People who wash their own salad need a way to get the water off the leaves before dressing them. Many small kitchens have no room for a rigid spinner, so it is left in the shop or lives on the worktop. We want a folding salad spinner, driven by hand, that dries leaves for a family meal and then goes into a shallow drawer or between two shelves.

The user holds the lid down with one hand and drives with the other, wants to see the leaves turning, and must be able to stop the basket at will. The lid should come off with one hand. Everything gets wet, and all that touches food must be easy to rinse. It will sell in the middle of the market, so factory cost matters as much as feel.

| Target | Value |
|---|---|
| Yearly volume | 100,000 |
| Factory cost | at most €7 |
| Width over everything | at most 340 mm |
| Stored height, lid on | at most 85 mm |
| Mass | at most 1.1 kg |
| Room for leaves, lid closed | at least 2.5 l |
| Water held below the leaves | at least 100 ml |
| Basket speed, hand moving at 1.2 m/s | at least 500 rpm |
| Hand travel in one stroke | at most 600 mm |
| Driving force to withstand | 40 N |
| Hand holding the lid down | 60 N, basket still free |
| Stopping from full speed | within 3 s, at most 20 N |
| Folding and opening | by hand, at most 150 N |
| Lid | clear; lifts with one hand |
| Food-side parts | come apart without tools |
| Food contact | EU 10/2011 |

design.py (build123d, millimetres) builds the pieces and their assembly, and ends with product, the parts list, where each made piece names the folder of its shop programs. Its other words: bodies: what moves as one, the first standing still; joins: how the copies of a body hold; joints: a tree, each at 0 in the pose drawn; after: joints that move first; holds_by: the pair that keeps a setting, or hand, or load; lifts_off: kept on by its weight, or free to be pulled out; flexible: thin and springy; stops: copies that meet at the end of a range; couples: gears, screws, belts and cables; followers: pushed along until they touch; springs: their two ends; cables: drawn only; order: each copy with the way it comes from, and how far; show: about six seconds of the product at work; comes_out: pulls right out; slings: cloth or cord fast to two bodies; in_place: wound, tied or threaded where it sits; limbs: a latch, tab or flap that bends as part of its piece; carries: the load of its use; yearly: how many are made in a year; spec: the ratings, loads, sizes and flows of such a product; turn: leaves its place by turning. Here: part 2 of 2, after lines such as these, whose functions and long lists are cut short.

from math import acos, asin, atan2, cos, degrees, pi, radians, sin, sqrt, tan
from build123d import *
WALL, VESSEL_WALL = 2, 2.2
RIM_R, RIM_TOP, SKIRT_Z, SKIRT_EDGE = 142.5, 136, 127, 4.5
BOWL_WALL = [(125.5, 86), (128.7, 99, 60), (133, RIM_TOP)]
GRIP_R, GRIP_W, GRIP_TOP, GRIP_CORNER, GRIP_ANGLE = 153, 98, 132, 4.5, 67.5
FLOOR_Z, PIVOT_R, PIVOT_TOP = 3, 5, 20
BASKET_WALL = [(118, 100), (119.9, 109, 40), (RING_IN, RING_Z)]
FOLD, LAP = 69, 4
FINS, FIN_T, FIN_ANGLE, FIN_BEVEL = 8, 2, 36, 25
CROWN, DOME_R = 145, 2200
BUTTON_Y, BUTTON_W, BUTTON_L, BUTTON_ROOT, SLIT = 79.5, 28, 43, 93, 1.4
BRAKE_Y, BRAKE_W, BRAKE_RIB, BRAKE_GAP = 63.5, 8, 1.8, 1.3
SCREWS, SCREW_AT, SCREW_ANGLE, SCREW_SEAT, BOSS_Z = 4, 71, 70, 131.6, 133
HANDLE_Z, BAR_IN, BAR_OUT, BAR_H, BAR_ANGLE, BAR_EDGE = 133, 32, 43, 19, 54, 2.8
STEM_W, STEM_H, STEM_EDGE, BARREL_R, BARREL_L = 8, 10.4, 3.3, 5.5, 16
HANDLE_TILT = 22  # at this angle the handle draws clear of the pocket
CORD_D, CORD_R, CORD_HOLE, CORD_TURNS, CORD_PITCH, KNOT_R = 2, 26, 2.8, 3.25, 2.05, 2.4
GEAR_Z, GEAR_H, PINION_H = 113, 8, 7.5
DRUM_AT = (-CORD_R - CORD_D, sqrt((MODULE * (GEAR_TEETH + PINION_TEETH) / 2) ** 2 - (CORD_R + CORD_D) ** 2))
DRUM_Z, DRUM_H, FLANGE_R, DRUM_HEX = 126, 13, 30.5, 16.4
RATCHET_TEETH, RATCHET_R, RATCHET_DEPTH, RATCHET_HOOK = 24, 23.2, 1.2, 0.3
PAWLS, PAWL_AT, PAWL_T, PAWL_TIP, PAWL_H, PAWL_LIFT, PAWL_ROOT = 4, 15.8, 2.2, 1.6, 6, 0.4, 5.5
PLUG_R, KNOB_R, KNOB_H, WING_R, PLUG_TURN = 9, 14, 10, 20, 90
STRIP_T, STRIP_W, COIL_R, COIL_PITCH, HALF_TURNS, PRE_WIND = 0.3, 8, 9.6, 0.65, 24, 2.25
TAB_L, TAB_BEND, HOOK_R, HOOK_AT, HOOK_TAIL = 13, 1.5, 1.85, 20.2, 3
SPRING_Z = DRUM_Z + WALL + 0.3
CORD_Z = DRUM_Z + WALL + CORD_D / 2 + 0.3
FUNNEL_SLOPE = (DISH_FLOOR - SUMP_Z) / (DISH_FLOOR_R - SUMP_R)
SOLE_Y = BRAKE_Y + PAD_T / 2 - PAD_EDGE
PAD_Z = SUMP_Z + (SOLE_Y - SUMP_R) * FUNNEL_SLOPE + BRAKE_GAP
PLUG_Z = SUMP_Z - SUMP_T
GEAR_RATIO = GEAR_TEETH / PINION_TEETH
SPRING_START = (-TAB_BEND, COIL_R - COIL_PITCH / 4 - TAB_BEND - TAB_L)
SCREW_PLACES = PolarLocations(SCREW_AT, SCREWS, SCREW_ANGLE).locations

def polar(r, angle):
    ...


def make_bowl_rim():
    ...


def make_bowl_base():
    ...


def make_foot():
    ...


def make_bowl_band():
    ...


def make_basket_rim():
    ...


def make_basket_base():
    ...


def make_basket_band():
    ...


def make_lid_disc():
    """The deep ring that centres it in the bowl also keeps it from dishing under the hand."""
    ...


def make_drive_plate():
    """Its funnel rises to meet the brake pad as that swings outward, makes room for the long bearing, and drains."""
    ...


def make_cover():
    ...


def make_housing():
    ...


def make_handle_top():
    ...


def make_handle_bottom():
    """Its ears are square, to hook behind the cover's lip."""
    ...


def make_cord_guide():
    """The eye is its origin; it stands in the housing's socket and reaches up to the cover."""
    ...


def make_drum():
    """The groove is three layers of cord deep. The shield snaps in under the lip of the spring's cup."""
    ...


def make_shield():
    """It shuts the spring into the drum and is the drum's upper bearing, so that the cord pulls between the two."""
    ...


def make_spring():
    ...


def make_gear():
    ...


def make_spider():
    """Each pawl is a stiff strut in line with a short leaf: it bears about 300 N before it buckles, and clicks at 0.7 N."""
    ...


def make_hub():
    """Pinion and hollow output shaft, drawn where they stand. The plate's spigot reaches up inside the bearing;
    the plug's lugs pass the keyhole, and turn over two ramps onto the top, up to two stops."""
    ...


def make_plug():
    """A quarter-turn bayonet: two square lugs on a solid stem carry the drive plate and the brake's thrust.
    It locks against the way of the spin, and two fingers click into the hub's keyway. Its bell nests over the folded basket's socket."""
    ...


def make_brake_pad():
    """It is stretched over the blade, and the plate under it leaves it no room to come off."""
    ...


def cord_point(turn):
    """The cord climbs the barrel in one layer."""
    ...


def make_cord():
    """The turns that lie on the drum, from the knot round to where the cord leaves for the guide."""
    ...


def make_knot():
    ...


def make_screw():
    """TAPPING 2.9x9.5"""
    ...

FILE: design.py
if __name__ == "__main__":
    screw = make_screw()
    on_post, spun = Pos(*DRUM_AT), Rot(0, 0, FIN_ANGLE)
    assembly = Compound(children=[
        Location() * make_bowl_base(),  # Bowl base-1
        Location() * make_foot(),  # Foot-1
        Location() * make_bowl_band(),  # Bowl band-1
        Rot(0, 0, GRIP_ANGLE) * make_bowl_rim(),  # Bowl rim-1
        spun * make_basket_base(),  # Basket base-1
        spun * make_basket_band(),  # Basket band-1
        spun * make_basket_rim(),  # Basket rim-1
        Location() * make_lid_disc(),  # Lid disc-1
        Location() * make_housing(),  # Housing-1
        Location() * make_cover(),  # Cover-1
        Pos(0, BARREL_R, HANDLE_Z) * Rot(90, 0, 0) * make_cord_guide(),  # Cord guide-1
        Pos(0, BRAKE_Y, PAD_Z) * make_brake_pad(),  # Brake pad-1
        *[Pos(0, 0, SCREW_SEAT) * place * Rot(180, 0, 0) * screw for place in SCREW_PLACES],  # Screw
        Pos(0, 0, HANDLE_Z) * make_handle_top(),  # Handle top-1
        Pos(0, 0, HANDLE_Z) * make_handle_bottom(),  # Handle bottom-1
        Pos(0, 0, HANDLE_Z) * make_knot(),  # Cord knot-1
        Pos(0, 0, DRUM_Z) * on_post * make_drum(),  # Drum-1
        Pos(0, 0, CORD_Z) * on_post * Rot(0, 0, 90) * make_cord(),  # Cord-1
        Pos(0, 0, SPRING_Z) * on_post * make_spring(),  # Spiral spring-1
        Pos(0, 0, DRUM_Z + DRUM_H - WALL) * on_post * make_shield(),  # Spring shield-1
        Pos(0, 0, GEAR_Z + WALL + 0.15) * on_post * make_spider(),  # Clutch spider-1
        Pos(0, 0, GEAR_Z) * on_post * make_gear(),  # Gear-1
        spun * make_hub(),  # Pinion hub-1
        spun * make_drive_plate(),  # Drive plate-1
        Pos(0, 0, PLUG_Z) * spun * Rot(0, 0, -PLUG_TURN) * make_plug(),  # Plug-1
    ])

UP, DOWN, ACROSS = [0, 0, 1], [0, 0, -1], [-1, 0, 0]
GREEN, WHITE = "#84b41c plastic", "#f2efec plastic"
SCREW_COPIES = [f"Screw-{k + 1}" for k in range(SCREWS)]
PULL_WAY = [0, *polar(1, 180 - HANDLE_TILT)]
CORD_OUT = 10 * int(2 * pi * CORD_R * CORD_TURNS / 10)
DRUM_RATIO = -360 * CORD_TURNS / CORD_OUT
BRAKE_AXIS_Z = CROWN - 2.4
BRAKE_TURN = degrees(BRAKE_GAP / (BUTTON_ROOT - SOLE_Y + (BRAKE_AXIS_Z - PAD_Z) * FUNNEL_SLOPE))
HAND_PULL, HOLD_DOWN, LIFT = 40, 60, 90
PLUG_THRUST = 60  # with the stop button pressed right down
SHOW_PULL, SHOW_COAST = 300, -1080


def pawl_limb(k):
    root, a, b = (Vector(p).rotate(Axis.Z, k * 360 / PAWLS) for p in (
        (PAWL_AT, PAWL_ROOT - 1, GEAR_Z + WALL), (PAWL_AT - 1.5, -RATCHET_R, 0), (PAWL_AT + 1.5, PAWL_ROOT - 1, GEAR_H)))
    return {"name": f"pawl {k + 1}", "of": "Clutch spider-1", "box": [list(map(min, a, b)), list(map(max, a, b))],
            "at": list(root + DRUM_AT), "axis": DOWN, "range": [0, 5]}


product = {
    "name": "Folding pull-cord salad spinner",
    "yearly": 100000,
    "pieces": {
        "Bowl base": {"folder": "bowl_base", "material": "PP", "finish": "frosted clear plastic"},
        "Foot": {"folder": "foot", "material": "TPE", "finish": GREEN},
        "Bowl band": {"folder": "bowl_band", "material": "TPE", "finish": GREEN},
        "Bowl rim": {"folder": "bowl_rim", "material": "PP", "finish": "frosted clear plastic"},
        "Basket base": {"folder": "basket_base", "material": "PP", "finish": WHITE},
        "Basket band": {"folder": "basket_band", "material": "TPE", "finish": GREEN},
        "Basket rim": {"folder": "basket_rim", "material": "PP", "finish": WHITE},
        "Lid disc": {"folder": "lid_disc", "material": "SAN", "finish": "clear"},
        "Housing": {"folder": "housing", "material": "ABS", "finish": WHITE},
        "Cover": {"folder": "cover", "material": "ABS", "finish": WHITE},
        "Cord guide": {"folder": "cord_guide", "material": "acetal (POM)", "finish": WHITE},
        "Brake pad": {"folder": "brake_pad", "material": "TPE", "finish": WHITE},
        "Screw": {"bought": "TAPPING 2.9x9.5", "material": "stainless steel 304"},
        "Cord": {"bought": "braided nylon cord 2 x 620", "material": "nylon", "finish": "white"},
        # The knot in the handle is the end of the same cord, listed apart because it moves apart
        "Cord knot": {"bought": "stopper knot in the end of the 2 mm nylon cord", "material": "nylon", "finish": "white"},
        "Handle top": {"folder": "handle_top", "material": "ABS", "finish": GREEN},
        "Handle bottom": {"folder": "handle_bottom", "material": "ABS", "finish": GREEN},
        "Drum": {"folder": "drum", "material": "acetal (POM)", "finish": WHITE},
        "Spiral spring": {"folder": "spring", "material": "stainless spring steel 301", "finish": "stainless steel", "flexible": True},
        "Spring shield": {"folder": "shield", "material": "acetal (POM)", "finish": WHITE},
        "Clutch spider": {"folder": "spider", "material": "acetal (POM)", "finish": WHITE},
        "Gear": {"folder": "gear", "material": "PA6", "finish": WHITE},
        "Pinion hub": {"folder": "hub", "material": "acetal (POM)", "finish": WHITE},
        "Drive plate": {"folder": "drive_plate", "material": "SAN", "finish": "clear"},
        "Plug": {"folder": "plug", "material": "acetal (POM)", "finish": WHITE},
    },
    "bodies": {
        # Each band goes with its base; the wound cord turns with the drum as one
        "bowl base": ["Bowl base-1", "Foot-1", "Bowl band-1"],
        "bowl rim": ["Bowl rim-1"],
        "basket base": ["Basket base-1", "Basket band-1"],
        "basket rim": ["Basket rim-1"],
        "lid": ["Lid disc-1", "Housing-1", "Cover-1", "Cord guide-1", "Brake pad-1", "Spiral spring-1", *SCREW_COPIES],
        "cord end": ["Cord knot-1"],
        "handle": ["Handle top-1", "Handle bottom-1"],
        "drum": ["Drum-1", "Cord-1", "Spring shield-1", "Clutch spider-1"],
        "gear": ["Gear-1"],
        "rotor": ["Pinion hub-1", "Drive plate-1", "Plug-1"],
    },
    "joins": [
        ["Foot-1", "Bowl base-1", "overmould"],
        ["Bowl band-1", "Bowl base-1", "overmould"],
        ["Bowl band-1", "Bowl rim-1", "overmould"],
        ["Basket band-1", "Basket base-1", "overmould"],
        ["Basket band-1", "Basket rim-1", "overmould"],
        ["Handle top-1", "Handle bottom-1", "weld"],
        ["Brake pad-1", "Cover-1", "press"],
        ["Cord-1", "Drum-1", "linked"],
        ["Spring shield-1", "Drum-1", "snap"],
        ["Plug-1", "Pinion hub-1", "snap"],
    ],
    "joints": [
        # Each vessel is folded and opened by hand at its own rim, with the lid off. No two pieces press to keep the fold:
        # the band's own middle strip stands past centre, open and folded
        {"name": "fold", "type": "slide", "on": "bowl base", "moves": "bowl rim", "at": [0, 0, BOWL_WALL[0][1]], "axis": DOWN, "range": [0, FOLD],
         "after": {"lift": LIFT}, "holds_by": ["Bowl band-1", "Bowl rim-1"]},
        {"name": "basket", "type": "hinge", "on": "bowl base", "moves": "basket base", "at": [0, 0, PIVOT_TOP - PIVOT_R], "axis": UP,
         "lifts_off": True},
        {"name": "basket fold", "type": "slide", "on": "basket base", "moves": "basket rim", "at": [0, 0, BASKET_WALL[0][1]], "axis": DOWN,
         "range": [0, FOLD], "after": {"lift": LIFT, "fold": FOLD}, "holds_by": ["Basket band-1", "Basket rim-1"]},
        {"name": "lift", "type": "slide", "on": "bowl rim", "moves": "lid", "at": [0, 0, RIM_TOP], "axis": UP, "range": [0, LIFT],
         "comes_out": True, "holds_by": "hand"},
        # The handle comes out of the lid but stays on its cord, which runs out well before the spring winds solid
        {"name": "pull", "type": "slide", "on": "lid", "moves": "cord end", "at": [0, 0, HANDLE_Z], "axis": PULL_WAY, "range": [0, CORD_OUT],
         "after": {"tilt": HANDLE_TILT}, "comes_out": True},
        # Upright, the handle lifts the lid: its ears rise 5.5 into the seat between the cover's two lips,
        # where they jam before the lid has tipped 12 degrees, and stay until it is set down.
        {"name": "tilt", "type": "hinge", "on": "cord end", "moves": "handle", "at": [0, 0, HANDLE_Z], "axis": ACROSS, "range": [0, 90],
         "holds_by": "hand"},
        {"name": "drum", "type": "hinge", "on": "lid", "moves": "drum", "at": [*DRUM_AT, DRUM_Z], "axis": UP},
        {"name": "gear", "type": "hinge", "on": "lid", "moves": "gear", "at": [*DRUM_AT, GEAR_Z + GEAR_H / 2], "axis": UP},
        {"name": "spin", "type": "hinge", "on": "lid", "moves": "rotor", "at": [0, 0, GEAR_Z], "axis": UP},
    ],
    "limbs": [
        {"name": "brake", "of": "Cover-1", "at": [0, BUTTON_ROOT, BRAKE_AXIS_Z], "axis": [1, 0, 0], "range": [0, BRAKE_TURN], "with": ["Brake pad-1"],
         "box": [[-BUTTON_W / 2 - 0.2, BUTTON_Y - BUTTON_L / 2 - 0.2, PAD_Z], [BUTTON_W / 2 + 0.2, BUTTON_ROOT, CROWN]]},
        *[pawl_limb(k) for k in range(PAWLS)],
    ],
    "stops": [
        {"joint": "brake", "at": BRAKE_TURN, "between": ["Brake pad-1", "Drive plate-1"]},
        {"joint": "lift", "at": 0, "between": ["Lid disc-1", "Bowl rim-1"]},
        {"joint": "pull", "at": 0, "between": ["Handle top-1", "Cord guide-1"]},
        {"joint": "tilt", "at": 90, "between": ["Handle top-1", "Cover-1"]},
    ],
    "slings": [["Bowl band-1", "bowl base", "bowl rim"], ["Basket band-1", "basket base", "basket rim"]],
    "couples": [
        {"follows": "drum", "drive": "pull", "ratio": DRUM_RATIO, "cable": True},
        {"follows": "spin", "drive": "gear", "ratio": -GEAR_RATIO, "between": ["Pinion hub-1", "Gear-1"]},
        {"follows": "basket", "drive": "spin", "ratio": 1, "between": ["Basket rim-1", "Drive plate-1"]},
    ],
    "followers": [{"joint": f"pawl {k + 1}", "between": [f"pawl {k + 1}", "Gear-1"], "toward": -1} for k in range(PAWLS)],
    "springs": [{"copy": "Spiral spring-1", "from": ["lid", [DRUM_AT[0] + SPRING_START[0], DRUM_AT[1] + SPRING_START[1], SPRING_Z + STRIP_W / 2]],
                 "to": ["drum", [DRUM_AT[0] + HOOK_TAIL, DRUM_AT[1] - HOOK_AT + HOOK_R, SPRING_Z + STRIP_W / 2]]}],
    "cables": [{"d": CORD_D, "finish": "white nylon", "through": [
        ["drum", [DRUM_AT[0] + CORD_R, DRUM_AT[1], CORD_Z + cord_point(CORD_TURNS)[2]], [0, -1, 0]],
        ["lid", [0, BARREL_R + 1, HANDLE_Z], [0, -1, 0]], ["cord end", [0, 0, HANDLE_Z], PULL_WAY]]}],

    "order": [
        {"put": ["Housing-1"]},
        {"put": ["Pinion hub-1"], "from": UP, "travel": 50},
        {"put": ["Gear-1"], "from": UP, "travel": 35},
        {"put": ["Clutch spider-1"], "from": UP, "travel": 35},
        # Cord and spring go into the drum on the bench, and the shield shuts the spring in.
        {"group": "drum", "steps": [
            {"put": ["Drum-1"]},
            {"put": ["Cord-1"], "in_place": "wound"},
            {"put": ["Spiral spring-1"], "from": UP, "travel": 20},
            {"put": ["Spring shield-1"], "from": UP, "travel": 10}]},
        # On its post the drum is pre-wound and pegged from below, with 200 of plain cord out, which is threaded through guide and cover.
        {"put": ["@drum"], "from": UP, "travel": 30},
        {"put": ["Cord guide-1"], "from": UP, "travel": 35},
        {"put": ["Lid disc-1"], "from": UP, "travel": 15},
        {"put": ["Cover-1"], "from": UP, "travel": 40},
        {"put": SCREW_COPIES, "from": DOWN, "travel": 35},
        {"put": ["Brake pad-1"], "from": DOWN, "travel": 15},
        # Only now is the cord's end knotted and welded into the handle; then the peg is drawn.
        {"group": "handle", "steps": [
            {"put": ["Handle bottom-1"]},
            {"put": ["Cord knot-1"], "from": UP, "travel": 10},
            {"put": ["Handle top-1"], "from": UP, "travel": 15}]},
        {"put": ["@handle"], "turn": {"at": [0, 0, HANDLE_Z], "axis": ACROSS, "angle": HANDLE_TILT}, "from": PULL_WAY, "travel": 90},
        {"put": ["Drive plate-1"], "from": DOWN, "travel": 45},
        {"put": ["Plug-1"], "turn": {"at": [0, 0, PLUG_Z], "axis": UP, "angle": PLUG_TURN}, "from": DOWN, "travel": 35},
        # Rim and base stand in the mould together, and the band is shot between them
        {"group": "basket", "steps": [
            {"put": ["Basket base-1"]},
            {"put": ["Basket band-1"], "from": UP, "travel": 20},
            {"put": ["Basket rim-1"], "from": UP, "travel": 20}]},
        {"put": ["@basket"], "from": DOWN, "travel": 60},
        {"group": "bowl", "steps": [
            {"put": ["Bowl base-1"]},
            {"put": ["Foot-1"], "from": DOWN, "travel": 10},
            {"put": ["Bowl band-1"], "from": UP, "travel": 20},
            {"put": ["Bowl rim-1"], "from": UP, "travel": 20}]},
        {"put": ["@bowl"], "from": DOWN, "travel": 140},
    ],
    # The pawls carry the gear round with the drum; it then coasts on while the cord winds back.
    "show": [
        {"move": {"tilt": HANDLE_TILT}, "seconds": 0.4},
        {"move": {"pull": SHOW_PULL, "gear": SHOW_PULL * DRUM_RATIO}, "seconds": 1.5, "steady": True},
        {"move": {"pull": 0, "gear": SHOW_COAST}, "seconds": 1.2, "steady": True},
        {"move": {"tilt": 0, "brake": BRAKE_TURN, "gear": SHOW_COAST - 120}, "seconds": 0.7},
        {"move": {"brake": 0, "tilt": 90}, "seconds": 0.5},
        {"move": {"lift": LIFT}, "seconds": 0.6},
        {"move": {"fold": FOLD, "basket fold": FOLD}, "seconds": 0.9},
        {"move": {"fold": 0, "basket fold": 0}, "seconds": 0.7},
        {"move": {"lift": 0}, "seconds": 0.5},
        {"move": {"tilt": 0}, "seconds": 0.3},
    ],
    "carries": [{"on": ["Cover-1"], "newtons": HOLD_DOWN}],
    "spec": {
        "size": [2 * RIM_R, None, CROWN],
        "grams": 970,
        "work": [{"drive": "pull", "by": "hand", "out": "drum", "travel": 360 * CORD_TURNS, "newtons": HAND_PULL * CORD_R}],
        "loads": [{"joint": "pull", "newtons": HAND_PULL}, {"joint": "spin", "newton_metres": HAND_PULL * CORD_R / GEAR_RATIO / 1000},
                  {"on": "Plug-1", "newtons": PLUG_THRUST, "way": DOWN, "at": [0, 0, PLUG_Z]}],
    },
}
